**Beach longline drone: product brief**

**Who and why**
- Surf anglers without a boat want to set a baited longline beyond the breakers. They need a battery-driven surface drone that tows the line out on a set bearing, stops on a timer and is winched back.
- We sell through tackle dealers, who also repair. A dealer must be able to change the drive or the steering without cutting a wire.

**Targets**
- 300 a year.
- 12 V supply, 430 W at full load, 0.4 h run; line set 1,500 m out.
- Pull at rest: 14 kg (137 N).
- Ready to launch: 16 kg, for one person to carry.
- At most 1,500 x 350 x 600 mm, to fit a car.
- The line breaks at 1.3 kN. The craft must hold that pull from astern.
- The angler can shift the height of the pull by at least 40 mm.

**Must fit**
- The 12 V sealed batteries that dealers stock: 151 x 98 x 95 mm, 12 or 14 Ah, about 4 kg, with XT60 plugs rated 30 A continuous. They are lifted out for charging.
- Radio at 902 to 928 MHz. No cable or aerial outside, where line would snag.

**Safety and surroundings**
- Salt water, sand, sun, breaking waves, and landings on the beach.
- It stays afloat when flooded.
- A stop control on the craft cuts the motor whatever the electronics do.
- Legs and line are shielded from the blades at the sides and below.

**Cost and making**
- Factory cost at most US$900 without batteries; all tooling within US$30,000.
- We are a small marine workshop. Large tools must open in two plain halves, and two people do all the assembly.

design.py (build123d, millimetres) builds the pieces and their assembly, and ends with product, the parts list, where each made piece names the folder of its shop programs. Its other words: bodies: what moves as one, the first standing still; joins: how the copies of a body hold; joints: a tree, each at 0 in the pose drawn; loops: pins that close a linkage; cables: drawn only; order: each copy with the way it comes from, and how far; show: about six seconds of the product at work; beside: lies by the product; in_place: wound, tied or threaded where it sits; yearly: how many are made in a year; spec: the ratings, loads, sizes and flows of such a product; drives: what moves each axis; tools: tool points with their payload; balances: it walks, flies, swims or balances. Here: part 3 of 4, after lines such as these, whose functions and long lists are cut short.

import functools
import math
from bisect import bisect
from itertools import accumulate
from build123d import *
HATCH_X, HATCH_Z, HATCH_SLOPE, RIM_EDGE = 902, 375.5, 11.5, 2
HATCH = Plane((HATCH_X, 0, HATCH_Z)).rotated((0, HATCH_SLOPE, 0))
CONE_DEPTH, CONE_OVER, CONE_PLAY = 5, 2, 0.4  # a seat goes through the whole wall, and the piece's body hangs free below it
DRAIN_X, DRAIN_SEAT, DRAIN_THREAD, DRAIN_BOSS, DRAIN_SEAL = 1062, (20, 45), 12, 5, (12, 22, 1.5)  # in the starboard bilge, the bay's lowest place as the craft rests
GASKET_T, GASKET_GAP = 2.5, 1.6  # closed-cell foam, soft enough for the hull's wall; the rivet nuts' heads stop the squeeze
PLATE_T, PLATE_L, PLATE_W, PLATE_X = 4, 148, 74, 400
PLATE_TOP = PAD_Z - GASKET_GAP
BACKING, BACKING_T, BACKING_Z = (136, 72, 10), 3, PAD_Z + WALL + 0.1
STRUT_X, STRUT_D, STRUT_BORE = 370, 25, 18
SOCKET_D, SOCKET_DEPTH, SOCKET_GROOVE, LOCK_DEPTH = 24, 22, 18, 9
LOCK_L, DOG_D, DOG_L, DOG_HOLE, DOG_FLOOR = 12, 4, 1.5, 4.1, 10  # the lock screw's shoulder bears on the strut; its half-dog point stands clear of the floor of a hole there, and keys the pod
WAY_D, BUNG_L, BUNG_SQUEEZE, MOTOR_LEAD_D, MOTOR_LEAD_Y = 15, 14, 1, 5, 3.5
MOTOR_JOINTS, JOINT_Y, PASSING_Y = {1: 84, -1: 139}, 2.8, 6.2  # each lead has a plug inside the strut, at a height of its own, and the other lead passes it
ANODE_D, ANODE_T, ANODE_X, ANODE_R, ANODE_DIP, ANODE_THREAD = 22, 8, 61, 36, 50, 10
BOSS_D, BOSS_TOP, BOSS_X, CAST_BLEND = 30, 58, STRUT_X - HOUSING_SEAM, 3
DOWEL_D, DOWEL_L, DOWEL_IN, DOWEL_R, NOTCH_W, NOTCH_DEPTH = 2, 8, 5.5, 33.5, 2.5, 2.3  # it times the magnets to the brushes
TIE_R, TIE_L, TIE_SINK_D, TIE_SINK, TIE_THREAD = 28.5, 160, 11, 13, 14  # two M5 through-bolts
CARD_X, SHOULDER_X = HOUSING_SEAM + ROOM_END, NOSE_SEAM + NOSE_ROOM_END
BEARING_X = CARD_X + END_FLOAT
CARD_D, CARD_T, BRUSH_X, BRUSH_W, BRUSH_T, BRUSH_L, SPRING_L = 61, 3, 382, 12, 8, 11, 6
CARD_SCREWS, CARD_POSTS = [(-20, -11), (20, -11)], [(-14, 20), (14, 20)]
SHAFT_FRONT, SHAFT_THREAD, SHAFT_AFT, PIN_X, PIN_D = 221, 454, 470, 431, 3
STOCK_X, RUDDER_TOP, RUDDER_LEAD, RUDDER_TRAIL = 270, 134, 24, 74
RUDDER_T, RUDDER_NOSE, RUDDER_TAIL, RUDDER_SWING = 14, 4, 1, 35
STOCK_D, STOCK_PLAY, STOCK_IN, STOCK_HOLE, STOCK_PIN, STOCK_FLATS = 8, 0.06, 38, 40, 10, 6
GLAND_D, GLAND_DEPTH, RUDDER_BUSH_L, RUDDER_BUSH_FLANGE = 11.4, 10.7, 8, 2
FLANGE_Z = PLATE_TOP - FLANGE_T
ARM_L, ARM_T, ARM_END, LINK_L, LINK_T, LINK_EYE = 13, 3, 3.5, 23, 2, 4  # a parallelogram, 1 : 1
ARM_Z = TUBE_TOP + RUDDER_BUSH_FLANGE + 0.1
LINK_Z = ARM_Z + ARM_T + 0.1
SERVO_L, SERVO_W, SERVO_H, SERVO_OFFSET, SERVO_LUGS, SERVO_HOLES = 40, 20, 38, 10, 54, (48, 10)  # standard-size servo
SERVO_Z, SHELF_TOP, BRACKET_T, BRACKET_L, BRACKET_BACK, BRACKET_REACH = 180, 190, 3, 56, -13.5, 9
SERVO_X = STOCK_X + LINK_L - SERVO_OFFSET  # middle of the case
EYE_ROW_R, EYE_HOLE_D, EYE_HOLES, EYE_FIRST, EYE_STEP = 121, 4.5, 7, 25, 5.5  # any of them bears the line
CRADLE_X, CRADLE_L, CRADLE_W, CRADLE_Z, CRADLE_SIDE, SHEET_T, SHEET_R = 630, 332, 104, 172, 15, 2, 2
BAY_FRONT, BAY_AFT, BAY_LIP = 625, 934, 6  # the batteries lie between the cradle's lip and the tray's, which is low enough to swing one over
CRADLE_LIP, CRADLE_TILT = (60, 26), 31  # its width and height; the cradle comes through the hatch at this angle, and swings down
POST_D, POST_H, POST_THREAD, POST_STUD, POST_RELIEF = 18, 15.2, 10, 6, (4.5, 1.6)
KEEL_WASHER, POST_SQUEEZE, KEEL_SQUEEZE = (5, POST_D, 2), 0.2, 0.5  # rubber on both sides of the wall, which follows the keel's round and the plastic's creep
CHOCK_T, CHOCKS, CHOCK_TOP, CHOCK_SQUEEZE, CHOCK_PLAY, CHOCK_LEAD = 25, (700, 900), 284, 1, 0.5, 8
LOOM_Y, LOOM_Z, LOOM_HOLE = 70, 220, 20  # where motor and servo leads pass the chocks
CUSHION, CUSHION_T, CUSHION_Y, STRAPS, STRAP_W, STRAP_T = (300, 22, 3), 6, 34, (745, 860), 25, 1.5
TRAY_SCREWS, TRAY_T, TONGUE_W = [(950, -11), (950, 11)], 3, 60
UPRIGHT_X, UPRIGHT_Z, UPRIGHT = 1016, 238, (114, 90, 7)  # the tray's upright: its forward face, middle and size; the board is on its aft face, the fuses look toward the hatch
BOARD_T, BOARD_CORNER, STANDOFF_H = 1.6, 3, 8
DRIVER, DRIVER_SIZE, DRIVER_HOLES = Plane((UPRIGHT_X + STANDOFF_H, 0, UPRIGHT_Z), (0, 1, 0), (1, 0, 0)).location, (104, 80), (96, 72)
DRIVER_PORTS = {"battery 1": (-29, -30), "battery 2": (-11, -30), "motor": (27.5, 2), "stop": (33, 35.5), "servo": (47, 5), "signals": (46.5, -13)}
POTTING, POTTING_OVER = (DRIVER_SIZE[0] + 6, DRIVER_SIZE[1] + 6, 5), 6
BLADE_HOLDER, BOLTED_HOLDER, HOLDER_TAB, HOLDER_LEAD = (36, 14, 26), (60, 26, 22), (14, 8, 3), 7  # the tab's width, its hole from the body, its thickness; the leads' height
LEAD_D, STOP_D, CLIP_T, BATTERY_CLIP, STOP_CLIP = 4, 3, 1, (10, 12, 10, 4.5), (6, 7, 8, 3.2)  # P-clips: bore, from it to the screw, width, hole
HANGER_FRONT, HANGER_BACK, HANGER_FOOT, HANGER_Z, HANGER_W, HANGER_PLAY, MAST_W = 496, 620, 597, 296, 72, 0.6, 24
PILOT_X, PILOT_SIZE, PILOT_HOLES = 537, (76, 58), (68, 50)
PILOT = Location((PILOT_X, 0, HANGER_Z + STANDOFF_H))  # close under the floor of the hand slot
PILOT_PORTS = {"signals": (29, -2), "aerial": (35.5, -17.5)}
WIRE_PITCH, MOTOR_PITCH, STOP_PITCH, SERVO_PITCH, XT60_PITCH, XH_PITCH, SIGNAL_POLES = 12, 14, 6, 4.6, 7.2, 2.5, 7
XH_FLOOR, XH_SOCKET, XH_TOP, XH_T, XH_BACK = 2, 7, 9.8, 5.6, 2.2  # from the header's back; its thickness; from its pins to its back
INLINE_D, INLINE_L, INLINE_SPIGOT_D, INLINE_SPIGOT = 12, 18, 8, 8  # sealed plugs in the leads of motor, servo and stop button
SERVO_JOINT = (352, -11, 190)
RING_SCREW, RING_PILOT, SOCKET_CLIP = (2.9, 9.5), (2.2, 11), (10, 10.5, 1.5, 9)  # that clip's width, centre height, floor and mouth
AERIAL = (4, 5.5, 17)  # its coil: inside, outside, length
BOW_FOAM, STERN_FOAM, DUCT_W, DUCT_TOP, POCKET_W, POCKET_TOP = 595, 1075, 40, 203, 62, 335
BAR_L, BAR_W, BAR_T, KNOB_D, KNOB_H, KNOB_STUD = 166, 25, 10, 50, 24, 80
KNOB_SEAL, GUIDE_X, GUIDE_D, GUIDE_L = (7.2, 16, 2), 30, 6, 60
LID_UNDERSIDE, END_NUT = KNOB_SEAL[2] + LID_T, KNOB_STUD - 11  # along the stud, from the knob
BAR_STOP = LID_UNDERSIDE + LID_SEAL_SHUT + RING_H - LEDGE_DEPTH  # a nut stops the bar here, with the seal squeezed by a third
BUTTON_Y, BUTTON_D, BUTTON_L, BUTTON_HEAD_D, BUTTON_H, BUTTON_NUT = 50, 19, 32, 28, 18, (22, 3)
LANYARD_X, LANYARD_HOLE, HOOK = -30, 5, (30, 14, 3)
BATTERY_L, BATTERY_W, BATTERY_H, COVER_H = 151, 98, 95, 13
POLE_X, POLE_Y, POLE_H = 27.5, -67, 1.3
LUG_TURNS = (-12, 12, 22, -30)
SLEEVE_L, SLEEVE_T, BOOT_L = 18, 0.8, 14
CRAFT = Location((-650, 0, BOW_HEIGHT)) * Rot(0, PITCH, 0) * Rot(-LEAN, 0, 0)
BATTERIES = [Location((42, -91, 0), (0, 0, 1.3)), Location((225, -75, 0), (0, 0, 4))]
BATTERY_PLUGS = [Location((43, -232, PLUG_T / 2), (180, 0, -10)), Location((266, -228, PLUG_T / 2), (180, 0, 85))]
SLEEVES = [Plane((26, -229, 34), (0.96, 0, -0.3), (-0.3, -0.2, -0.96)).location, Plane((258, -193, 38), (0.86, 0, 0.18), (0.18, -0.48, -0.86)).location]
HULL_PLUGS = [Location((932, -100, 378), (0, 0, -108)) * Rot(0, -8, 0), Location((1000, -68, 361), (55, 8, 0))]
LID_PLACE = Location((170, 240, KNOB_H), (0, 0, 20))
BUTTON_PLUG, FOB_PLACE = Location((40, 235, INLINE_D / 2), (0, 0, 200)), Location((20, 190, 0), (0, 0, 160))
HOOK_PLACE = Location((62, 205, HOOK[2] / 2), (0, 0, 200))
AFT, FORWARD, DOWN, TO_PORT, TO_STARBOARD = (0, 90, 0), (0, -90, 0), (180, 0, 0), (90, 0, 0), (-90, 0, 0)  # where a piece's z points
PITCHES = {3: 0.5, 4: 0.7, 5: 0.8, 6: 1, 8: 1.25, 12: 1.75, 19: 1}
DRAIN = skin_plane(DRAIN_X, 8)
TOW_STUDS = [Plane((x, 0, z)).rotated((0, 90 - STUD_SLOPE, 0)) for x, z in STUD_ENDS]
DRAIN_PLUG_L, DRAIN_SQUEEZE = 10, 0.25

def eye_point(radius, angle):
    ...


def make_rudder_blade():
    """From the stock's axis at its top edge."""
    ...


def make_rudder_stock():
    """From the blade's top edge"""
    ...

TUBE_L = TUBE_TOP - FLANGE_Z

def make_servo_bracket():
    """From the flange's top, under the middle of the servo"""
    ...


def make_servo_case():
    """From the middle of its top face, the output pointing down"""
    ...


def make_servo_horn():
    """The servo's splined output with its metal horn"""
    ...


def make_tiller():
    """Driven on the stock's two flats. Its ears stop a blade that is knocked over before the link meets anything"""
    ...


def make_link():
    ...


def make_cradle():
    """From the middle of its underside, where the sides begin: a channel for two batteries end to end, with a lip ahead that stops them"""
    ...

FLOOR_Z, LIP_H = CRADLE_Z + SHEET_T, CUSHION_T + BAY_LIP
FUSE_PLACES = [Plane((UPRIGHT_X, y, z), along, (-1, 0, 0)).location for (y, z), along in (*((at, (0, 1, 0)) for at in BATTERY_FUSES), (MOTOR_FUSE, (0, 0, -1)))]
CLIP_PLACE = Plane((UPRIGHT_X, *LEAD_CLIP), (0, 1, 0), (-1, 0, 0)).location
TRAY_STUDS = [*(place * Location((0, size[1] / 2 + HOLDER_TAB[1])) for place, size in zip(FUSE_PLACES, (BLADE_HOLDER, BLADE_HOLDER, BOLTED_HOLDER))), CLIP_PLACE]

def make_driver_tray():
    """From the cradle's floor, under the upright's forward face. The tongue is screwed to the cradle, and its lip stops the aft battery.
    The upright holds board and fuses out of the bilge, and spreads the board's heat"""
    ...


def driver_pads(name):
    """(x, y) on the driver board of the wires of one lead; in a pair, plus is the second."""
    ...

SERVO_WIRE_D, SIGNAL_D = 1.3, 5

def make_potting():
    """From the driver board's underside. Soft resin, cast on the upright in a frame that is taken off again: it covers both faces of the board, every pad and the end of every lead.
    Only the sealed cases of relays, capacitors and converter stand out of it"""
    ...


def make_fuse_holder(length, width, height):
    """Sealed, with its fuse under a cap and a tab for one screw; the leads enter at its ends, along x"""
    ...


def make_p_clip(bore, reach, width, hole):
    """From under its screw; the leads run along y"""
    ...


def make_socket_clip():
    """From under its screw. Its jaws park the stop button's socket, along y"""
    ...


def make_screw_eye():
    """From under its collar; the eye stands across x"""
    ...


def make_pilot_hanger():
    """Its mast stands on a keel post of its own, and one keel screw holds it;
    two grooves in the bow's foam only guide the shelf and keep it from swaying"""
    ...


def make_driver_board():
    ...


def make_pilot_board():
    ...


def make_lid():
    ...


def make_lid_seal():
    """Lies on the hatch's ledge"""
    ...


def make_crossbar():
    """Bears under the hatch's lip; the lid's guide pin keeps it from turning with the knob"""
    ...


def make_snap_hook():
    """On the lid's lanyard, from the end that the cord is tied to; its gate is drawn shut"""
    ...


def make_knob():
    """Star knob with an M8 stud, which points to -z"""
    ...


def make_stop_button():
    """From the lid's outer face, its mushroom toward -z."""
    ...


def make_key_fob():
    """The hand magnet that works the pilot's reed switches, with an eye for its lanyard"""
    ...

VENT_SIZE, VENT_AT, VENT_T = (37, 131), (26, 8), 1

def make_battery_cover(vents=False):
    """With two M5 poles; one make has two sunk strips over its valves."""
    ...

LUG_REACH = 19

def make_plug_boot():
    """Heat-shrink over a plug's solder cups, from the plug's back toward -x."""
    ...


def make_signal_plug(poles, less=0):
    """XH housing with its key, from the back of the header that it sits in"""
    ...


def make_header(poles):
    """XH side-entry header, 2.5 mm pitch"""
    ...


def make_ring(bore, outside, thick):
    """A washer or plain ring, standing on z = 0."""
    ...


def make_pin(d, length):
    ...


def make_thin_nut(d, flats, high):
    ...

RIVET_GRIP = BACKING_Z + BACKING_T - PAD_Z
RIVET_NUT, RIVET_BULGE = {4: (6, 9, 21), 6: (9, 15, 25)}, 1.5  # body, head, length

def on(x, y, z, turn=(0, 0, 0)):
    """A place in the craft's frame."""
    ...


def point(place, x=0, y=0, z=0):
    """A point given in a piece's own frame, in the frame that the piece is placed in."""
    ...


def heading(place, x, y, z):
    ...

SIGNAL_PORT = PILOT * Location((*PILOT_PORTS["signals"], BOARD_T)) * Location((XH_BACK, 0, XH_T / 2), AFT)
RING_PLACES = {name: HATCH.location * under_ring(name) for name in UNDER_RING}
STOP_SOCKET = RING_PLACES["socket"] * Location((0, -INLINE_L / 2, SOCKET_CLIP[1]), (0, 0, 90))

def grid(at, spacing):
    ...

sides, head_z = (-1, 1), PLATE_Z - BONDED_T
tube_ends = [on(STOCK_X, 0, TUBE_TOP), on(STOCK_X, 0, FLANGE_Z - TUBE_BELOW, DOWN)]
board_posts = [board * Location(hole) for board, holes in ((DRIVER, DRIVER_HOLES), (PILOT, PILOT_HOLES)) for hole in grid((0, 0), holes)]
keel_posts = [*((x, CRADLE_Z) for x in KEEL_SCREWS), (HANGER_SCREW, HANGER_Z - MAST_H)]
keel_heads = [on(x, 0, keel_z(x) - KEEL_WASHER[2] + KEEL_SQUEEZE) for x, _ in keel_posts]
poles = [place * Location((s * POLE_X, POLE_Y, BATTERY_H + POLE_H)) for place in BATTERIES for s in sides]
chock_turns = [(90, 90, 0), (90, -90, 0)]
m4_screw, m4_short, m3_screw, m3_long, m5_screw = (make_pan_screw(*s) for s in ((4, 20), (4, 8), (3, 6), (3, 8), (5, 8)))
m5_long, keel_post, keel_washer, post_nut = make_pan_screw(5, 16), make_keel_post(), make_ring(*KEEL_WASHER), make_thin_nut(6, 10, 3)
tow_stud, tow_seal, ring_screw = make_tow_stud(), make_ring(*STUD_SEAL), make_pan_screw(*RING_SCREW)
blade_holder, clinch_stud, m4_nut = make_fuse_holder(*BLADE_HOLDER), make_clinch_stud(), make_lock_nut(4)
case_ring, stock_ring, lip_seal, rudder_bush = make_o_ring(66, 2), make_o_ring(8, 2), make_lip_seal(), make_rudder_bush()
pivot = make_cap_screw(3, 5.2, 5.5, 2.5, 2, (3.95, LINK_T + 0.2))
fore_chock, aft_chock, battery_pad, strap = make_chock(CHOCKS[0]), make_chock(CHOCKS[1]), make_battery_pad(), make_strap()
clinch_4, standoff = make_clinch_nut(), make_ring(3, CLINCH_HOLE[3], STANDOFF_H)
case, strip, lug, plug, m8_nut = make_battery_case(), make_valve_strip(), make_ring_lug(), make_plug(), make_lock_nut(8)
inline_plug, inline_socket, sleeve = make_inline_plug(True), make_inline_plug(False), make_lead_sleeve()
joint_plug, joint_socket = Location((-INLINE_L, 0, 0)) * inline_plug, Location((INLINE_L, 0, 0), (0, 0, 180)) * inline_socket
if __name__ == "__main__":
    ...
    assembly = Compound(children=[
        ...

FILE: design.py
        *[end * Location((0, 0, -(RUDDER_BUSH_L + GLAND_DEPTH) / 2)) * stock_ring for end in tube_ends],  # Stock ring
        on(STOCK_X, 0, RUDDER_TOP) * make_rudder_stock(),  # Rudder stock-1
        on(STOCK_X, 0, RUDDER_TOP) * make_rudder_blade(),  # Rudder blade-1
        on(STOCK_X, 7, RUDDER_TOP - STOCK_PIN, TO_PORT) * make_pin(PIN_D, 14),  # Blade pin-1
        on(STOCK_X, 0, ARM_Z) * make_tiller(),  # Tiller-1
        on(STOCK_X, 0, ARM_Z + ARM_T) * make_ring(3.2, 9, 0.8),  # Tiller washer-1
        on(STOCK_X, 0, ARM_Z + ARM_T + 0.8) * m3_screw,  # Tiller screw-1
        on(SERVO_X, 0, PLATE_TOP) * make_servo_bracket(),  # Servo bracket-1
        on(SERVO_X, 0, SERVO_Z) * make_servo_case(),  # Servo-1
        on(STOCK_X + LINK_L, 0, ARM_Z) * make_servo_horn(),  # Servo horn-1
        *[on(x, y, SHELF_TOP + 2.5) * m3_screw for x, y in grid((SERVO_X, 0), SERVO_HOLES)],  # Servo screw
        on(STOCK_X + LINK_L / 2, ARM_L, LINK_Z) * make_link(),  # Link-1
        *[on(STOCK_X + x, ARM_L, LINK_Z + LINK_T + 0.1) * pivot for x in (0, LINK_L)],  # Link screw
        on(CRADLE_X, 0, CRADLE_Z) * make_cradle(),  # Cradle-1
        *[on(x, 0, z) * keel_post for x, z in keel_posts],  # Keel post
        *[on(x, 0, z + SHEET_T) * post_nut for x, z in keel_posts],  # Post nut
        *[on(x, 0, z - POST_H - KEEL_WASHER[2]) * keel_washer for x, z in keel_posts],  # Post washer
        *[head * keel_washer for head in keel_heads],  # Keel seal
        *[head * Rot(*DOWN) * m5_long for head in keel_heads],  # Keel screw
        *[on(CHOCKS[0], 0, 0, turn) * fore_chock for turn in chock_turns],  # Fore chock
        *[on(CHOCKS[1], 0, 0, turn) * aft_chock for turn in chock_turns],  # Aft chock
        *[on(CRADLE_X + CUSHION[0] / 2, s * CUSHION_Y, FLOOR_Z) * battery_pad for s in sides],  # Battery pad
        *[on(x, 0, CRADLE_Z) * strap for x in STRAPS],  # Strap
        on(UPRIGHT_X, 0, FLOOR_Z) * make_driver_tray(),  # Driver tray-1
        *[on(x, y, CRADLE_Z, DOWN) * clinch_4 for x, y in TRAY_SCREWS],  # Tray nut
        *[on(x, y, FLOOR_Z + TRAY_T) * m4_short for x, y in TRAY_SCREWS],  # Tray screw
        CRAFT * DRIVER * make_driver_board(),  # Driver board-1

        CRAFT * DRIVER * make_potting(),  # Potting-1
        *[CRAFT * place * blade_holder for place in FUSE_PLACES[:2]],  # Battery fuse
        CRAFT * FUSE_PLACES[2] * make_fuse_holder(*BOLTED_HOLDER),  # Motor fuse-1
        CRAFT * CLIP_PLACE * make_p_clip(*BATTERY_CLIP),  # Battery lead clip-1
        *[CRAFT * stud * Location((0, 0, -TRAY_T)) * clinch_stud for stud in TRAY_STUDS],  # Tray stud
        *[CRAFT * stud * Location((0, 0, z)) * m4_nut for stud, z in zip(TRAY_STUDS, (*[HOLDER_TAB[2]] * 3, 2 * CLIP_T))],  # Holder nut
        on(PILOT_X, 0, HANGER_Z) * make_pilot_hanger(),  # Pilot hanger-1
        CRAFT * PILOT * make_pilot_board(),  # Pilot board-1
        CRAFT * PILOT * Location((*PILOT_PORTS["aerial"], BOARD_T + AERIAL[1] / 2), AFT) * make_ring(*AERIAL),  # Aerial-1
        *[CRAFT * post * Location((0, 0, -STANDOFF_H)) * standoff for post in board_posts],  # Standoff
        *[CRAFT * post * Location((0, 0, BOARD_T)) * m3_screw for post in board_posts],  # Board screw
        *[CRAFT * place * plug for place in HULL_PLUGS],  # Hull plug
        CRAFT * SIGNAL_PORT * make_header(SIGNAL_POLES),  # Signal socket-1
        CRAFT * SIGNAL_PORT * make_signal_plug(SIGNAL_POLES),  # Signal plug-1
        on(*SERVO_JOINT) * joint_plug,  # Servo lead plug-1
        on(*SERVO_JOINT) * joint_socket,  # Servo lead socket-1
        CRAFT * RING_PLACES["eye"] * make_screw_eye(),  # Lanyard eye-1
        CRAFT * RING_PLACES["lead"] * make_p_clip(*STOP_CLIP),  # Stop lead clip-1
        CRAFT * RING_PLACES["socket"] * make_socket_clip(),  # Socket clip-1
        *[CRAFT * RING_PLACES[name] * Location((0, 0, z)) * ring_screw for name, z in (("lead", 2 * CLIP_T), ("socket", SOCKET_CLIP[2]))],  # Ring screw
        CRAFT * STOP_SOCKET * inline_socket,  # Stop socket-1
        HOOK_PLACE * make_snap_hook(),  # Lanyard hook-1
        BUTTON_PLUG * inline_plug,  # Stop plug-1
        LID_PLACE * Location((0, BUTTON_Y, KNOB_SEAL[2])) * make_stop_button(),  # Stop button-1
        LID_PLACE * Location((0, BUTTON_Y, LID_UNDERSIDE)) * make_thin_nut(BUTTON_D, *BUTTON_NUT),  # Button nut-1
        FOB_PLACE * make_key_fob(),  # Key fob-1
        LID_PLACE * Rot(*DOWN) * make_knob(),  # Knob-1
        LID_PLACE * make_ring(*KNOB_SEAL),  # Knob seal-1
        LID_PLACE * Location((0, 0, KNOB_SEAL[2])) * make_lid(),  # Lid-1
        LID_PLACE * Location((0, 0, LID_UNDERSIDE)) * make_lid_seal(),  # Lid seal-1
        LID_PLACE * Location((GUIDE_X, 0, LID_UNDERSIDE)) * make_pin(GUIDE_D, GUIDE_L),  # Guide pin-1
        LID_PLACE * Location((0, 0, END_NUT - BAR_T)) * make_crossbar(),  # Crossbar-1
        *[LID_PLACE * Location((0, 0, z), (turn, 0, 0)) * m8_nut for z, turn in ((LID_UNDERSIDE, 0), (BAR_STOP, 180), (END_NUT, 0))],  # Stud nut
        BATTERIES[0] * case,  # Blue battery-1
        BATTERIES[0] * make_battery_cover(),  # Blue battery cover-1
        BATTERIES[1] * case,  # Green battery-1
        BATTERIES[1] * make_battery_cover(vents=True),  # Green battery cover-1
        *[BATTERIES[1] * Location((s * VENT_AT[0], VENT_AT[1], BATTERY_H)) * strip for s in sides],  # Valve strip
        *[pole * Rot(0, 0, turn) * lug for pole, turn in zip(poles[:2], LUG_TURNS[:2])],  # Blue battery lug
        *[pole * Rot(0, 0, turn) * lug for pole, turn in zip(poles[2:], LUG_TURNS[2:])],  # Green battery lug
        *[pole * Location((0, 0, 1)) * m5_screw for pole in poles],  # Pole screw
        *[place * plug for place in BATTERY_PLUGS],  # Battery plug
        *[place * sleeve for place in SLEEVES],  # Lead sleeve
        BATTERY_PLUGS[1] * make_plug_boot(),  # Plug boot-1
    ])


# ======== The product
def at(x, y, z):
    return [round(v, 3) for v in on(x, y, z).position]


def way(x, y, z):
    return [round(v, 6) for v in on(x, y, z).position - CRAFT.position]


def copies(piece, count):
    return [f"{piece}-{k + 1}" for k in range(count)]


def made(material, finish, **more):
    return {"material": material, "finish": finish, **more}


def bought(name, finish, material, grams, **more):
    return {"bought": name, "finish": finish, "material": material, "grams": grams, **more}


def standard(name, finish="stainless steel"):
    return {"bought": name, "finish": finish}


def thread(male, d, start, end):
    return {"male": male, "d": d, "pitch": PITCHES[d], "from": list(start), "to": list(end)}


def rivet_thread(d):
    return thread(False, d, (0, 0, RIVET_GRIP + 2), (0, 0, RIVET_NUT[d][2] - GASKET_GAP))


def put(names, direction, travel):
    return {"put": names if isinstance(names, list) else [names], "from": way(*direction), "travel": travel}


def by_path(names, *moves, **more):
    return {"put": names if isinstance(names, list) else [names], "path": [way(*m) for m in moves], **more}


def by_hatch(names, x, z, *first):
    """After its first moves the piece is at x and z; it goes along to under the hatch, and out by it."""
    under = HATCH_X - (HATCH_Z - z) * math.tan(math.radians(HATCH_SLOPE))
    return by_path(names, *first, (under - x, 0, 0), tuple(HATCH.z_dir * (HATCH_Z - z + 150)))


def swung_in(names, x, z):
    """A long piece comes through the hatch nose first, and its tail swings down about x and z."""
    return by_path(names, tuple(Vector(520, 0, 0).rotate(Axis.Y, -CRADLE_TILT)), turn={"at": at(x, 0, z), "axis": way(*PORT), "angle": CRADLE_TILT})


def cable(d, finish, points, start=None, end=None, frame=CRAFT):
    """A cable through points, leaving along start and arriving along end."""
    p = [Vector(q) for q in points]
    ways = [Vector(start) if start else p[1] - p[0], *((b - a).normalized() + (c - b).normalized() for a, b, c in zip(p, p[1:], p[2:])), Vector(end) if end else p[-1] - p[-2]]
    world = lambda v: (frame * Location(v)).position
    return {"d": d, "finish": finish, "through": [["hull", [round(v, 2) for v in world(q)], [round(v, 3) for v in world(w.normalized()) - frame.position]] for q, w in zip(p, ways)]}


def plug_lead(place, side):
    """The solder cup of a plug's plus (1) or minus (-1) contact, and the way into it."""
    return point(place, 0, side * XT60_PITCH / 2), heading(place, 1, 0, 0)


def battery_lead(k, side, finish, between):
    lug = BATTERIES[k] * Location((-side * POLE_X, POLE_Y, BATTERY_H + POLE_H), (0, 0, LUG_TURNS[2 * k + (side < 0)]))
    tail, (cup, inward) = (lug * Location((0, -LUG_REACH, 2.5))).position, plug_lead(BATTERY_PLUGS[k], side)
    sleeved = [(SLEEVES[k] * Location((-side * LEAD_D / 2, 0, z))).position for z in (-1, SLEEVE_L / 2, SLEEVE_L + 1)]
    straight = [Vector(cup) - Vector(inward) * reach for reach in ((10,), (BOOT_L + 1, BOOT_L / 2))[k]]
    return cable(LEAD_D, finish, [tail, *between, *sleeved, *straight, cup], (lug * Location((0, -1, 0))).position - lug.position, inward, Location())


def from_board(name, pad):
    """Where a wire is soldered to the driver board, and where it leaves the resin."""
    return [point(DRIVER, *driver_pads(name)[pad], BOARD_T + z) for z in (0, POTTING_OVER)]


def fuse_end(k, end):
    return point(FUSE_PLACES[k], end * (BLADE_HOLDER, BLADE_HOLDER, BOLTED_HOLDER)[k][0] / 2, 0, HOLDER_LEAD)


def clipped(k, side):
    """A battery lead's way through the clip."""
    bore, reach, width, _ = BATTERY_CLIP
    return [point(CLIP_PLACE, reach + (0.5 - k) * LEAD_D, y, CLIP_T + (bore - side * LEAD_D) / 2) for y in (width / 2, -width / 2)]


def battery_feed(k, to_fuse, to_clip, minus, plus_out, minus_out):
    """A battery's leads in the hull: plus from the board to its fuse and on from there, minus straight from the board; both go through the clip to the plug."""
    name, cups = f"battery {k + 1}", {side: plug_lead(HULL_PLUGS[k], side) for side in (1, -1)}
    return [cable(LEAD_D, RED, [*from_board(name, 1), *to_fuse, fuse_end(k, -1)], ASTERN, STARBOARD),
            cable(LEAD_D, RED, [fuse_end(k, 1), *to_clip, *clipped(k, 1), *plus_out, cups[1][0]], STARBOARD, cups[1][1]),
            cable(LEAD_D, BLACK, [*from_board(name, 0), *minus, *clipped(k, -1), *minus_out, cups[-1][0]], ASTERN, cups[-1][1])]


def loom(hand, apart):
    """Out of the duct and along the starboard (1) or port (-1) side, through both chocks. Between them lies a turn of 180 mm of slack,
    so that the plugs of pod and steering unit can be drawn out of the hull and parted there."""
    duct = [(x, 13.5, 172 + apart) for x in (480, 560, BOW_FOAM - 6)] + [(608, 30, 182 + apart), (622, 58, 202 + apart)]
    turn = [(790 + 28 * math.sin(k * math.tau / 8), LOOM_Y + 1.5 * (k - 4) + apart, LOOM_Z + 28 - 28 * math.cos(k * math.tau / 8)) for k in range(9)]
    fore, aft = ([(x + dx, LOOM_Y + apart, LOOM_Z) for dx in (-CHOCK_T, CHOCK_T)] for x in CHOCKS)
    return [(x, hand * y, z) for x, y, z in (*duct, *fore, *turn, *aft)]


def motor_lead(side, finish, aft, end):
    """One of the motor's two leads: from its post through the bung to its plug in the strut, and from the socket there to the bay's aft end."""
    joint, other = MOTOR_JOINTS[side], MOTOR_JOINTS[-side]
    passing = [(STRUT_X, side * PASSING_Y, other + dz) for dz in (-INLINE_L - 2, 0, INLINE_L + 2)]
    below, above = (passing, []) if other < joint else ([], passing)
    sealed = [(STRUT_X, side * MOTOR_LEAD_Y, BOSS_TOP - SOCKET_DEPTH + dz) for dz in (-3, BUNG_L / 2, BUNG_L)]
    return [cable(MOTOR_LEAD_D, finish, [(CARD_X - CARD_T - 5, *CARD_POSTS[side > 0]), (375, 9.5 * side, 21), *sealed, *below,
                                         (STRUT_X, side * JOINT_Y, joint - INLINE_L)], AHEAD, UP),
            cable(MOTOR_LEAD_D, finish, [(STRUT_X, side * JOINT_Y, joint + INLINE_L), *above, (376, 1 + 5 * side, 174), (396, 6 + 3 * side, 184 + side), *loom(1, 3 * side), *aft], UP, end)]


def servo_core(side, finish):
    """One of the servo's three wires: from its case to the plug in the duct, and from the socket there to the driver board."""
    (x, y, z), s = SERVO_JOINT, 1.6 * side
    return [cable(SERVO_WIRE_D, finish, [(SERVO_X + SERVO_L / 2, s, SERVO_Z + SERVO_H - 5), (310, s - 2, 206), (316, s - 6, 194), (x - INLINE_L, y + s, z)], ASTERN, ASTERN),
            cable(SERVO_WIRE_D, finish, [(x + INLINE_L, y + s, z), (410, y + s, z - 4), *loom(-1, -s), (975, s - 70, 204), (1020, s - 60, 186), (1042 - s, -20, 186), (1041 - s, 34, 192),
                                (1040 - s, 58, 218), (1039, 53, 238 + 3 * s), *from_board("servo", side + 1)[::-1]], ASTERN, AHEAD)]


def stop_wire(side, finish):
    """One of the stop button's two wires: from the driver board, under the port deck, through its clip and by a loop over the hatch's forward rim to the socket;
    and from the plug to the button. The loop lets the socket be taken from its clip and plugged outside."""
    s, (bore, reach, width, _) = 1.6 * side, STOP_CLIP
    clip = [point(RING_PLACES["lead"], reach, y, CLIP_T + (bore + side * STOP_D) / 2) for y in (width, 0, -width)]
    loop = [(x + 0.6 * s, y - 0.8 * s, z) for x, y, z in ((846, 25, 398), (834, 18, 417), (823, 10, 402), (827, 8, 370))]
    button, inward = LID_PLACE * Location((3 * side, BUTTON_Y, KNOB_SEAL[2] + BUTTON_L)), heading(BUTTON_PLUG, 1, 0, 0)
    return [cable(STOP_D, finish, [*from_board("stop", side > 0), (1044 + s, 31 + 2 * s, 286), (1034 + s, 16, 304 + s), (1006 + s, -34 - s, 306), (960, -68 - s, 308), (905, -79 - s, 320 - s), *clip,
                                   (839, -44, 341 - s), (841 + s, -12, 346), (841 + s, 18, 366), *loop, (825 + s, 6, 350), (816, -4, 343 - s),
                                   point(STOP_SOCKET, 0, 0, s)], ASTERN, heading(STOP_SOCKET, 1, 0, 0)),
            cable(STOP_D, finish, [button.position, (128, 278 + s, 82), (84, 254 + s, 48), (66, 244 + s, 14), point(BUTTON_PLUG, 0, -s)], UP, inward, Location())]


UP, UNDER, AHEAD, ASTERN, PORT, STARBOARD = (0, 0, 1), (0, 0, -1), (-1, 0, 0), (1, 0, 0), (0, -1, 0), (0, 1, 0)
STEEL, BRIGHT, WHITE, RUBBER, ALLOY = "stainless steel 316", "stainless steel", "white paint", "black rubber", "aluminium 5052-H32"
ORANGE, RED, BLACK = "#ee2c0a plastic", "#c81e1e plastic", "black plastic"
MOTOR, SERVO = "brushed permanent-magnet motor kit 12 V 36 A 430 W, 1300 rpm", "waterproof servo 5 V 1.5 A, metal gears 300:1, 2 N m, with potentiometer"
BLUE_BATTERY, GREEN_BATTERY = (f"sealed lead-acid battery 12 V {ah} Ah with M5 poles and ring-lug leads" for ah in (14, 12))
POLES = [thread(False, 5, (s * POLE_X, POLE_Y, BATTERY_H + POLE_H), (s * POLE_X, POLE_Y, BATTERY_H + POLE_H - 9)) for s in (-1, 1)]
BLUE_PARTS = ["Blue battery-1", "Blue battery cover-1", *copies("Blue battery lug", 2)]
GREEN_PARTS = ["Green battery-1", "Green battery cover-1", *copies("Green battery lug", 2), *copies("Valve strip", 2)]
XT60, XT60_YELLOW = "XT60 plug, {}, 30 A continuous", "#f2b616 plastic"
PIECES = {
    "Hull": made("HDPE", ORANGE),
    "Hatch ring": made("HDPE", ORANGE),
    "Deck well": made("HDPE", ORANGE),
    "Drain socket": made("HDPE", ORANGE, threads=[thread(False, DRAIN_THREAD, (0, 0, DRAIN_BOSS), (0, 0, -CONE_DEPTH))]),
    "Drain seal": bought("flat sealing washer 12 x 22 x 1.5, EPDM", RUBBER, "rubber EPDM", 0.5),
    "Drain plug": bought("drain plug M12 with wing head", BLACK, "PA6", 3, threads=[thread(True, DRAIN_THREAD, (0, 0, 0), (0, 0, -DRAIN_PLUG_L))]),
    "Bow foam": bought("two-part polyurethane resin for closed-cell buoyancy foam, 9 litres", "#e6d9a8 plastic", "rigid polyurethane", 315),
    "Stern foam": bought("two-part polyurethane resin for closed-cell buoyancy foam, 1.9 litres", "#e6d9a8 plastic", "rigid polyurethane", 67),
    "End pour": bought("epoxy casting resin, 170 ml", "#c8b878 plastic", "epoxy resin", 187),
    "Backing plate": made(ALLOY, "aluminium"),
    "Rudder backing": made(ALLOY, "aluminium"),
    "Mount insert": bought("closed-end rivet nut M6 with large head and under-head seal, A4", BRIGHT, STEEL, 8, set=True, threads=[rivet_thread(6)]),
    "Rudder insert": bought("closed-end knurled rivet nut M4 with under-head seal, A4", BRIGHT, STEEL, 3.5, set=True, threads=[rivet_thread(4)]),
    "Tow eye": made(STEEL, BRIGHT),
    "Tow stud": made(STEEL, BRIGHT),
    "Tow seal": bought("sealing sleeve 12 x 15 x 12, EPDM", RUBBER, "rubber EPDM", 0.9),
    "Mount plate": made(STEEL, BRIGHT),
    "Mount gasket": made("foam", "black foam"),  # closed-cell EPDM
    "Mount seal": bought("bonded sealing washer M6, EPDM", RUBBER, "rubber EPDM", 0.5),
    "Mount screw": standard("ISO7045 M6x25"),
    "Strut": made(STEEL, BRIGHT),
    "Strut ring": standard("ORING 20x1.5", RUBBER),
    "Strut bung": bought("gland insert 19 x 14 with two holes for 5 mm cable, NBR", RUBBER, "rubber NBR", 4),
    "Motor plug": bought("sealed single-pole plug for 6 mm2, 60 A continuous", BLACK, "PA6", 5),
    "Motor socket": bought("sealed single-pole socket for 6 mm2, 60 A continuous", BLACK, "PA6", 5),
    "Lock screw": bought(f"half-dog-point set screw ISO 4028 M6 x {LOCK_L}, point {DOG_D} x {DOG_L}, A4", BRIGHT, STEEL, 1.8, threads=[thread(True, 6, (0, 0, 0), (0, 0, DOG_L - LOCK_L))]),
    "Guard": made(STEEL, "polished stainless steel"),
    "Skeg stay": made(STEEL, "polished stainless steel"),
    "Skeg screw": standard("ISO7045 M5x20"),
    "Skeg washer": standard("ISO7089 M5"),
    "Skeg nut": standard("ISO10511 M5"),
    "Anode": bought(f"zinc disc anode {ANODE_D} x {ANODE_T} with cast-in steel bush", "#9a9c9e paint", "zinc", 20),
    "Anode screw": standard("ISO7045 M5x16"),
    "Nose": made("aluminium 6061-T6", WHITE),
    "Barrel": made("mild steel S235", WHITE),
    "Barrel dowel": standard(f"ISO2338 {DOWEL_D}x{DOWEL_L}"),
    "Rear housing": made("aluminium A356", WHITE),
    "Case ring": standard("ORING 66x2", RUBBER),
    "Bolt seal": bought("bonded sealing washer M5, NBR", RUBBER, "rubber NBR", 0.4),
    "Through bolt": bought(f"motor through-bolt M5 x {TIE_L}, socket head, A4", BRIGHT, STEEL, 27, threads=[thread(True, 5, (0, 0, 22 - TIE_L), (0, 0, -TIE_L))]),
    "Magnet": bought(MOTOR + ": ferrite magnet segment", "#3a3a3c plastic", "ferrite", 170),
    "Bearing outer": standard("BEARING 6000", "steel"),
    "Bearing inner": standard("BEARING 6000", "steel"),
    "Lip seal": bought("rotary lip seal 10 x 22 x 7, NBR", RUBBER, "rubber NBR", 4),
    "Brush card": bought("brush card with two guides and terminal posts, 40 A", BLACK, "bakelite", 22),
    "Card screw": standard("ISO7045 M3x8"),
    "Brush": bought("copper-graphite brush 12 x 8 x 11 with pigtail, 40 A", "#4a3a34 plastic", "graphite", 5),
    "Brush spring": made("stainless steel 304", BRIGHT),
    "Shaft": made(STEEL, BRIGHT),
    "Armature core": bought(MOTOR + ": insulated lamination stack", "steel", "electrical steel M400-50A", 570),
    "Winding": bought("enamelled copper wire 1.5 mm, 27 m", "copper", "copper", 430),
    "Commutator": bought(MOTOR + ": moulded commutator, 12 bars", "copper", "copper", 50),
    "Drive pin": standard("ISO2338 3x18"),
    "Propeller": made("PA6-GF30", BLACK),
    "Propeller washer": standard("ISO7089 M8"),
    "Propeller nut": standard("ISO10511 M8"),
    "Rudder flange": made(STEEL, BRIGHT),
    "Rudder gasket": made("foam", "black foam"),  # closed-cell EPDM
    "Flange seal": bought("bonded sealing washer M4, EPDM", RUBBER, "rubber EPDM", 0.3),
    "Flange screw": standard("ISO7045 M4x20"),
    "Rudder tube": made(STEEL, BRIGHT),
    "Rudder bush": made("acetal (POM)", "white plastic"),
    "Stock ring": standard("ORING 8x2", RUBBER),
    "Rudder stock": made(STEEL, BRIGHT),
    "Rudder blade": made("acetal (POM)", "#f0efe6 plastic"),
    "Blade pin": standard("ISO2338 3x14"),
    "Tiller": made(STEEL, BRIGHT),
    "Tiller washer": bought("wide washer DIN 9021 M3, A4", BRIGHT, STEEL, 0.4),
    "Tiller screw": standard("ISO7045 M3x6"),
    "Servo bracket": made(STEEL, BRIGHT),
    "Servo": bought(SERVO, BLACK, "PA6-GF30", 58),
    "Servo horn": bought(SERVO, "aluminium", "aluminium 6061-T6", 5, threads=[thread(False, 3, (0, ARM_L, ARM_T), (0, ARM_L, 0))]),
    "Servo screw": standard("ISO7045 M3x6"),
    "Link": made("acetal (POM)", "white plastic"),
    "Link screw": bought("shoulder screw 4 x 2.2, M3, A4", BRIGHT, STEEL, 0.8, threads=[thread(True, 3, (0, 0, -LINK_T - 0.2), (0, 0, -5.2))]),
    "Cradle": made(ALLOY, "aluminium"),
    "Keel post": made("aluminium 6061-T6", "aluminium", threads=[thread(True, 6, (0, 0, POST_RELIEF[1]), (0, 0, POST_STUD)), thread(False, 5, (0, 0, -POST_H), (0, 0, POST_THREAD - POST_H))]),
    "Post nut": standard("ISO4035 M6"),
    "Post washer": bought("self-adhesive rubber washer 5 x 18 x 2, EPDM", RUBBER, "rubber EPDM", 0.6),
    "Keel seal": bought("bonded sealing washer M5 x 18, A4 with EPDM", RUBBER, "rubber EPDM", 1.8),
    "Keel screw": standard("ISO7045 M5x16"),
    "Fore chock": made("foam", "black foam"),
    "Aft chock": made("foam", "black foam"),
    "Battery pad": made("foam", "black foam"),
    "Strap": bought("webbing strap 25 mm with cam buckle", "black fabric", "fabric", 25, flexible=True),
    "Driver tray": made(ALLOY, "aluminium"),
    "Tray nut": standard("CLINCH M4"),
    "Tray screw": standard("ISO7045 M4x8"),
    "Driver board": made("FR4", "green"),
    "Potting": bought("two-part soft polyurethane potting resin, 90 ml", BLACK, "polyurethane rubber", 95),
    "Battery fuse": bought("sealed holder with blade fuse 30 A, IP67", BLACK, "PA6", 14),
    "Motor fuse": bought("sealed holder, 150 A, with bolted MIDI fuse 50 A, IP67", BLACK, "PA6", 38),
    "Battery lead clip": bought("nylon P-clip for 10 mm", BLACK, "PA6", 0.7),
    "Tray stud": standard("STUD M4x12"),
    "Holder nut": standard("ISO10511 M4"),
    "Pilot hanger": made(ALLOY, "aluminium"),
    "Pilot board": made("FR4", "green"),
    "Aerial": bought("helical aerial for boards, 902 to 928 MHz", "copper", "copper", 0.5),
    "Standoff": standard(f"STANDOFF M3x{STANDOFF_H}"),
    "Board screw": standard("ISO7045 M3x6"),
    "Hull plug": bought(XT60.format("male"), XT60_YELLOW, "PA6", 4),
    "Signal socket": bought(f"XH side-entry header, {SIGNAL_POLES} poles, 3 A", "white plastic", "PA6", 0.8),
    "Signal plug": bought(f"XH plug, {SIGNAL_POLES} poles, 3 A", "white plastic", "PA6", 0.8),
    "Servo lead plug": bought("sealed inline plug, 3 poles, 5 A", BLACK, "PA6", 3),
    "Servo lead socket": bought("sealed inline socket, 3 poles, 5 A", BLACK, "PA6", 3),
    "Lanyard eye": bought("collared screw eye 2.9 x 9.5, A4", BRIGHT, STEEL, 2,
                          threads=[{"male": True, "d": RING_SCREW[0], "pitch": -1.3, "from": [0, 0, 0], "to": [0, 0, -RING_SCREW[1]]}]),
    "Lanyard hook": bought("snap hook 30 x 3, A4", BRIGHT, STEEL, 4),
    "Stop lead clip": bought("nylon P-clip for 6 mm", BLACK, "PA6", 0.3),
    "Socket clip": bought("nylon spring clip for 12 mm", BLACK, "PA6", 0.7, flexible=True),
    "Ring screw": standard("TAPPING 2.9x9.5"),
    "Stop plug": bought("sealed inline plug, 2 poles, 5 A", BLACK, "PA6", 3),
    "Stop socket": bought("sealed inline socket, 2 poles, 5 A", BLACK, "PA6", 3),
    "Stop button": bought("latching mushroom stop button 19 mm with panel seal, IP67, 12 V 3 A", RED, "PA6", 25, threads=[thread(True, BUTTON_D, (0, 0, 1), (0, 0, 14))]),
    "Button nut": bought("panel nut M19 x 1, nickel-plated brass", "nickel", "brass C360", 3, threads=[thread(False, BUTTON_D, (0, 0, 0), (0, 0, BUTTON_NUT[1]))]),
    "Key fob": bought("magnetic key fob, 15 x 6 neodymium", BLACK, "ABS", 11),
    "Knob": bought(f"star knob {KNOB_D} with stainless stud M8 x {KNOB_STUD}", BLACK, "PA6-GF30", 45, threads=[thread(True, 8, (0, 0, -6), (0, 0, -KNOB_STUD))]),
    "Knob seal": bought("rubber washer for M8, 16 x 2, EPDM", RUBBER, "rubber EPDM", 0.4),
    "Lid": made(ALLOY, "aluminium"),
    "Lid seal": made("foam", "black foam"),  # closed-cell EPDM
    "Guide pin": bought(f"aluminium weld pin {GUIDE_D} x {GUIDE_L}", "aluminium", ALLOY, 4.5),
    "Crossbar": made(ALLOY, "aluminium", threads=[thread(False, 8, (0, 0, 0), (0, 0, BAR_T))]),
    "Stud nut": standard("ISO10511 M8"),
    "Blue battery": bought(BLUE_BATTERY, "#1c5c96 plastic", "ABS", 3900),
    "Blue battery cover": bought(BLUE_BATTERY, "#1c1a1c plastic", "ABS", 150, threads=POLES),
    "Green battery": bought(GREEN_BATTERY, "#1c2820 plastic", "ABS", 3600),
    "Green battery cover": bought(GREEN_BATTERY, "#c4c6c0 plastic", "ABS", 140, threads=POLES),
    "Valve strip": bought(GREEN_BATTERY, "#1c2422 plastic", "ABS", 5),
    "Blue battery lug": bought(BLUE_BATTERY, BLACK, "copper", 2),
    "Green battery lug": bought(GREEN_BATTERY, BLACK, "copper", 2),
    "Pole screw": standard("ISO7045 M5x8"),
    "Battery plug": bought(XT60.format("female"), XT60_YELLOW, "PA6", 4),
    "Lead sleeve": bought("heat-shrink tube 9.5", BLACK, "LDPE", 0.4),
    "Plug boot": bought("adhesive-lined heat-shrink tube 16", BLACK, "LDPE", 0.6),
}
for name, piece in PIECES.items():
    if "bought" not in piece:
        piece["folder"] = name.lower().replace(" ", "_")

TOW_HOLES = [eye_point(EYE_ROW_R, EYE_FIRST + k * EYE_STEP) for k in (0, EYE_HOLES - 1)]
TOW_POINT, TOP_TOW_POINT = (at(x + EYE_HOLE_D / 2, 0, z) for x, z in TOW_HOLES)  # where the line's swivel bears, in the lowest and the highest hole
product = {
    "name": "Longline-towing surface drone (fishing torpedo)",
    "yearly": 300,
    "pieces": PIECES,
    "balances": True,
    "beside": ["Key fob-1"],
    "bodies": {
        "hull": ["Hull-1"],
        "rotor": ["Shaft-1", "Armature core-1", "Winding-1", "Commutator-1", "Bearing inner-1", "Bearing inner-2", "Drive pin-1", "Propeller-1",
                  "Propeller washer-1", "Propeller nut-1"],
        "horn": ["Servo horn-1", "Link screw-2"],
        "link": ["Link-1"],
        "rudder": ["Rudder stock-1", "Rudder blade-1", "Blade pin-1", "Tiller-1", "Tiller washer-1", "Tiller screw-1", "Link screw-1"],
    },
    # Screws in metal threads and the link's pivots are fitted with thread-locker; the strut's spigot and its set screw with barrier paste.
    # The anode lies on bare metal of the rear housing, and wastes in place of the aluminium; its screw holds nothing else.
    "joins": [
        *([name, "Hull-1", "crimp"] for name in copies("Mount insert", 6) + copies("Rudder insert", 5)),
        *([name, "Backing plate-1", "crimp"] for name in copies("Mount insert", 6)),
        *([name, "Rudder backing-1", "crimp"] for name in copies("Rudder insert", 5)),
        # Fused from outside: a coned hot tool melts seat and piece, which is then pushed home at 0.15 MPa (250 N on the ring), sinks 0.6 from where it is drawn, and is held while it cools
        *([name, "Hull-1", "weld"] for name in ("Hatch ring-1", "Deck well-1", "Drain socket-1")),
        *([f"Post washer-{k}", f"Keel post-{k}", "glue"] for k in range(1, 5)),
        # TIG welds, made in jigs; each tow stud has a 2 mm fillet along both faces of the eye
        *([name, "Tow eye-1", "weld"] for name in copies("Tow stud", 2)), ["Strut-1", "Mount plate-1", "weld"], ["Guard-1", "Mount plate-1", "weld"], ["Skeg stay-1", "Guard-1", "weld"],
        ["Rudder tube-1", "Rudder flange-1", "weld"], ["Servo bracket-1", "Rudder flange-1", "weld"],
        *([name, "Barrel-1", "glue"] for name in copies("Magnet", 2)),
        ["Barrel dowel-1", "Barrel-1", "press"], ["Strut bung-1", "Strut-1", "press"], *([f"Tow seal-{k}", f"Tow stud-{k}", "press"] for k in (1, 2)),
        # The forward bearing is tight in the nose (M7); the other seats are push fits (J7, j5), so that the armature draws out.
        # The thrust goes from the shaft's forward shoulder through the balls into the nose
        ["Bearing outer-1", "Rear housing-1", "press"], ["Bearing outer-2", "Nose-1", "press"], *([name, "Shaft-1", "press"] for name in copies("Bearing inner", 2)),
        *([name, "Rear housing-1", "press"] for name in copies("Lip seal", 2)),
        ["Armature core-1", "Shaft-1", "press"], ["Commutator-1", "Shaft-1", "press"], ["Winding-1", "Armature core-1", "glue"],  # by its varnish
        ["Drive pin-1", "Shaft-1", "press"], ["Blade pin-1", "Rudder stock-1", "press"],
        *([name, "Rudder tube-1", "press"] for name in copies("Rudder bush", 2)),
        *([name, "Cradle-1", "press"] for name in copies("Tray nut", 2)),
        *([name, "Driver tray-1", "press"] for name in copies("Standoff", 4) + copies("Tray stud", 4)),
        *([name, "Pilot hanger-1", "press"] for name in copies("Standoff", 8)[4:]),
        *([name, "Cradle-1", "glue"] for name in copies("Fore chock", 2) + copies("Aft chock", 2) + copies("Battery pad", 2)),
        *([name, "Cradle-1", "tie"] for name in copies("Strap", 2)),  # their buckles hold them, not a knot
        # The plugs hold by their sprung contacts and latch ribs, and pull out by hand
        ["Signal socket-1", "Pilot board-1", "solder"], ["Signal plug-1", "Signal socket-1", "press"], ["Servo lead plug-1", "Servo lead socket-1", "press"],
        *([f"Motor plug-{k}", f"Motor socket-{k}", "press"] for k in (1, 2)), ["Stop socket-1", "Socket clip-1", "clamp"],
        ["Aerial-1", "Pilot board-1", "solder"], ["Guide pin-1", "Lid-1", "weld"], ["Lid seal-1", "Lid-1", "glue"], ["Lid-1", "Knob seal-1", "rests"],
        *([f"{make} battery cover-1", f"{make} battery-1", "glue"] for make in ("Blue", "Green")),  # sealed by their maker
        *([name, "Green battery cover-1", "glue"] for name in copies("Valve strip", 2)),
        ["Knob seal-1", "Knob-1", "press"],  # stretched over the stud, which turns in it
        # Foam and resin set on these
        ["Bow foam-1", "Backing plate-1", "glue"], *(["End pour-1", name, "glue"] for name in copies("Tow stud", 2)), ["Stern foam-1", "End pour-1", "glue"], ["Potting-1", "Driver tray-1", "glue"],
    ],
    "joints": [
        {"name": "propeller", "type": "hinge", "on": "hull", "moves": "rotor", "at": at(BEARING_X, 0, 0), "axis": way(*ASTERN)},
        {"name": "steering", "type": "hinge", "on": "hull", "moves": "horn", "at": at(STOCK_X + LINK_L, 0, SERVO_Z), "axis": way(*UP), "range": [-RUDDER_SWING, RUDDER_SWING]},
        {"name": "link", "type": "hinge", "on": "horn", "moves": "link", "at": at(STOCK_X + LINK_L, ARM_L, LINK_Z + LINK_T / 2), "axis": way(*UP)},
        {"name": "rudder", "type": "hinge", "on": "hull", "moves": "rudder", "at": at(STOCK_X, 0, FLANGE_Z + TUBE_L / 2), "axis": way(*UP)},
    ],
    "loops": [{"between": ["link", "rudder"], "at": at(STOCK_X, ARM_L, LINK_Z + LINK_T / 2), "axis": way(*UP)}],
    # Motor: the magnets give 1.75 mWb, which is 1.7 T in the barrel's 1040 mm2; with 216 conductors that is 0.06 N m an ampere, and the armature has 0.08 ohm warm.
    # At rest the propeller loads it to 2.1 N m and 36 A at 1300 rpm, and gives 140 N; at 1.3 m/s, 29 A and 80 N. The sea cools it through its barrel.
    "drives": [
        {"joint": "propeller", "by": ["Magnet-1", "Armature core-1"], "rated": 2.1, "peak": 4.2, "speed": 7800, "brake": False},
        {"joint": "steering", "by": ["Servo-1", "Servo horn-1"], "rated": 1, "peak": 2, "speed": 300, "brake": False},
    ],
    "tools": [{"on": "Tow eye-1", "at": TOW_POINT, "payload_kg": 14}],  # the line's pull at full thrust, which acts astern and not as a weight

    # Supply: two 12 V batteries, each by its XT60 pair (30 A continuous), 4 mm2 leads and a 30 A blade fuse in a sealed holder to a sealed relay of its own on the driver board.
    #   They are in parallel only while it runs, and each gives 18 A. Every lead is soldered to that board and cast in with it, so that nothing live lies bare in the bay.
    #   12 V, 36 A (70 A for a moment), behind both relays: two low-side MOSFETs, freewheel diodes and shunts -> bolted 50 A fuse in a sealed holder
    #     -> twisted 6 mm2 pair -> a 60 A plug for each lead, in the strut -> brushes.
    #   12 V, 2 A, from either battery through a diode and a resettable fuse:
    #     -> pair, clipped under the hatch ring, with a service loop and a plug -> stop button in the lid -> both relays' coils (0.25 A) -> a transistor that the pilot switches;
    #     -> 5 V, 2 A converter -> three-core lead along the port side, with a plug in the duct -> servo (its potentiometer is inside it);
    #     -> seven-core lead of 0.25 mm2 -> the pilot board's 3.3 V regulator (0.3 A). Its other cores: ground, motor pulses, servo pulses, run, current, the MOSFETs' temperature.
    # The stop button opens the relays whatever the pilot and the MOSFETs do, and so does its plug while the lid is off. It is left struck until the craft is afloat.
    # The pilot board carries satellite receiver, compass with accelerometer and gyro for heel and roll, 924.5 MHz radio and aerial, three red lamps 26 mm apart and 3 mm under the wall,
    # a sounder that answers each touch, and two reed switches (10 to 15 ampere-turns) for the key fob, under the handle: time and start to starboard, stop to port.
    # They lie 12 mm from the outside, where the fob gives 20 mT; at the other reed it gives under 1.
    # The stop reed, the radio, the timer, heat or a stall ends the pulses and drops the relays. No brake, no encoder. The firmware isn't part of this design.
    "cables": [
        battery_lead(0, 1, RED, [(24, -193, 92), (33, -206, 74), (29, -222, 52)]),
        battery_lead(0, -1, BLACK, [(68, -201, 88), (53, -216, 66), (35, -225, 48)]),
        battery_lead(1, 1, RED, [(230, -171, 93), (245, -181, 72)]),
        battery_lead(1, -1, BLACK, [(243, -169, 92), (252, -180, 68)]),
        *battery_feed(0, [(1043, -41, 214), (1036, -62, 216), (1016, -66, 219)], [(1009, 1, 227), (1011, 6, 248)],
                      [(1043, -41, 202), (1036, -63, 206), (1014, -70, 228), (1001, -50, 238), (1000, -14, 238), (1005, 3, 251)],
                      [(1004, 2, 292), (972, -14, 306), (951, -32, 321), (941, -49, 352), (941, -69, 382)],
                      [(1001, 3, 288), (970, -14, 300), (944, -31, 318), (934, -50, 350), (934, -68, 382)]),
        *battery_feed(1, [(1046, -22, 216), (1050, -48, 228), (1036, -66, 243), (1016, -65, 252)], [(1010, -3, 258)],
                      [(1048, -22, 200), (1050, -52, 204), (1036, -71, 216), (1012, -75, 233), (996, -50, 238), (995, -16, 238), (1003, -2, 251)],
                      [(1005, -3, 294), (975, -20, 311), (953, -28, 323), (944, -36, 350), (958, -50, 375), (982, -60, 369)],
                      [(1000, -3, 288), (975, -24, 305), (955, -34, 320), (946, -42, 350), (958, -56, 376), (982, -65, 365)]),
        *motor_lead(1, RED, [(960, 66, 204), (990, 50, 188), (1005, 41, 195), fuse_end(2, 1)], UP),
        *motor_lead(-1, BLACK, [(985, 68, 226), (1026, 70, 230), (1051, 62, 233), (1052, 36, 233), *from_board("motor", 0)[::-1]], AHEAD),
        cable(MOTOR_LEAD_D, RED, [*from_board("motor", 1), (1050, 30, 262), (1049, 38, 286), (1028, 40, 296), (1012, 39, 286), fuse_end(2, -1)], ASTERN, UNDER),
        cable(2, "copper", [(CARD_X - CARD_T - 3, *CARD_POSTS[1]), (BRUSH_X + 1, 9, 20), (BRUSH_X, BRUSH_T / 2, 20)]),
        cable(2, "copper", [(CARD_X - CARD_T - 3, *CARD_POSTS[0]), (BRUSH_X - 1, -19, 8), (BRUSH_X - 1, -16, -12), (BRUSH_X, -BRUSH_T / 2, -20)]),
        *(wire for side, finish in ((-1, "#f08a1c plastic"), (0, RED), (1, "#7a4a20 plastic")) for wire in servo_core(side, finish)),
        *stop_wire(1, RED),
        *stop_wire(-1, BLACK),
        cable(SIGNAL_D, "grey plastic", [*(point(DRIVER, *DRIVER_PORTS["signals"], BOARD_T + z) for z in (0, POTTING_OVER)), (1050, 36, 221), (1062, 12, 238), (1052, -12, 282),
                                         (1022, -34, 294), (985, -54, 294), (950, -64, 291), (900, -62, 291), (800, -60, 291), (700, -58, 291), (640, -30, 302), (605, -4, 308),
                                         point(SIGNAL_PORT, 0, 0, XH_TOP)], ASTERN, AHEAD),
        # The lid's lanyard, shorter than the stop button's lead; its hook goes into the eye under the hatch ring
        cable(3, "black fabric", [*(point(LID_PLACE, LANYARD_X, 0, END_NUT - z) for z in (0, BAR_T)), (128, 224, 58), (96, 196, 44), (104, 170, 6), (84, 182, 2), (76, 208, 2),
                                  HOOK_PLACE.position], UNDER, heading(HOOK_PLACE, 1, 0, 0), Location()),
    ],
    "order": [
        {"put": ["Hull-1"]},
        {"group": "ring", "steps": [{"put": ["Hatch ring-1"]}, *(put(names, tuple(-HATCH.z_dir), 30) for names in (["Lanyard eye-1", "Stop lead clip-1", "Socket clip-1"], copies("Ring screw", 2)))]},
        put("@ring", tuple(HATCH.z_dir), 80), put("Deck well-1", UP, 40), put("Drain socket-1", tuple(DRAIN.z_dir), 30),
        by_hatch("Rudder backing-1", STOCK_X + 8, BACKING_Z + 50, (0, 0, 50)), by_hatch("Backing plate-1", PLATE_X, BACKING_Z + 50, (0, 0, 50)),
        put(copies("Mount insert", 6) + copies("Rudder insert", 5), UNDER, 30),
        {"group": "tow eye", "steps": [{"put": ["Tow eye-1"]}, *(put(copies(name, 2), tuple(-TOW_STUDS[0].z_dir), 60) for name in ("Tow stud", "Tow seal"))]},
        put("@tow eye", tuple(TOW_STUDS[0].z_dir), 70),
        {"put": ["End pour-1"], "in_place": "poured"},
        {"put": ["Bow foam-1", "Stern foam-1"], "in_place": "poured"},
        {"group": "pilot board", "steps": [{"put": ["Pilot board-1"]}, put(["Signal socket-1", "Aerial-1"], UP, 20)]},
        {"group": "pilot", "steps": [{"put": ["Pilot hanger-1"]}, put(copies("Standoff", 8)[4:], UNDER, 15), put("Keel post-4", UNDER, 15), put("Post nut-4", UP, 15), put("Post washer-4", UNDER, 10),
                                     put("@pilot board", UP, 15), put(copies("Board screw", 8)[4:], UP, 15), put("Signal plug-1", ASTERN, 15)]},
        by_path("@pilot", (0, 0, HANGER_PLAY / 2), (338, 0, 0), (0, 0, 260)),
        {"group": "cradle", "steps": [{"put": ["Cradle-1"]}, put(copies("Tray nut", 2) + copies("Keel post", 3), UNDER, 15), put(copies("Post nut", 3), UP, 15),
                                      put(copies("Post washer", 3), UNDER, 10), put(copies("Battery pad", 2), UP, 20)]},
        swung_in("@cradle", BAY_FRONT - SHEET_T, CRADLE_Z + CRADLE_LIP[1]),
        put(copies("Keel seal", 4), UNDER, 30), put(copies("Keel screw", 4), UNDER, 30),
        {"group": "driver", "steps": [{"put": ["Driver tray-1"]}, put(copies("Standoff", 4), AHEAD, 15), put(copies("Tray stud", 4), ASTERN, 20), put("Driver board-1", ASTERN, 15),
                                      put(copies("Board screw", 4), ASTERN, 15), {"put": ["Potting-1"], "in_place": "poured"},
                                      put([*copies("Battery fuse", 2), "Motor fuse-1", "Battery lead clip-1"], AHEAD, 30), put(copies("Holder nut", 4), AHEAD, 30)]},
        by_hatch("@driver", 996, 206, (0, 0, 8)),
        by_hatch(copies("Tray screw", 2), TRAY_SCREWS[0][0], 216, (0, 0, 40)),
        *(by_hatch(f"{name}-{k + 1}", x, 255, (0, 0, 1), (0, -2 * side, 0), (0, 0, 14), (0, -70 * side, 0)) for name, x in zip(("Fore chock", "Aft chock"), CHOCKS) for k, side in enumerate((1, -1))),
        {"put": copies("Strap", 2), "in_place": "threaded"},
        put(copies("Hull plug", 2), UP, 60),
        by_path("Stop socket-1", heading(STOP_SOCKET, -INLINE_L, 0, 0), (80, 0, 0), HATCH.z_dir * 150),
        # The leads of servo and motor are drawn down the duct and hang from the hull's two openings; the motor's drop straight through the strut as the mount is offered up
        *(by_path(name, (STOCK_X + 13 - SERVO_JOINT[0] - dx, 0, 0), (0, -SERVO_JOINT[1], 0), (0, 0, -80))
          for name, dx in (("Servo lead socket-1", INLINE_L / 2), ("Servo lead plug-1", -INLINE_L / 2))),
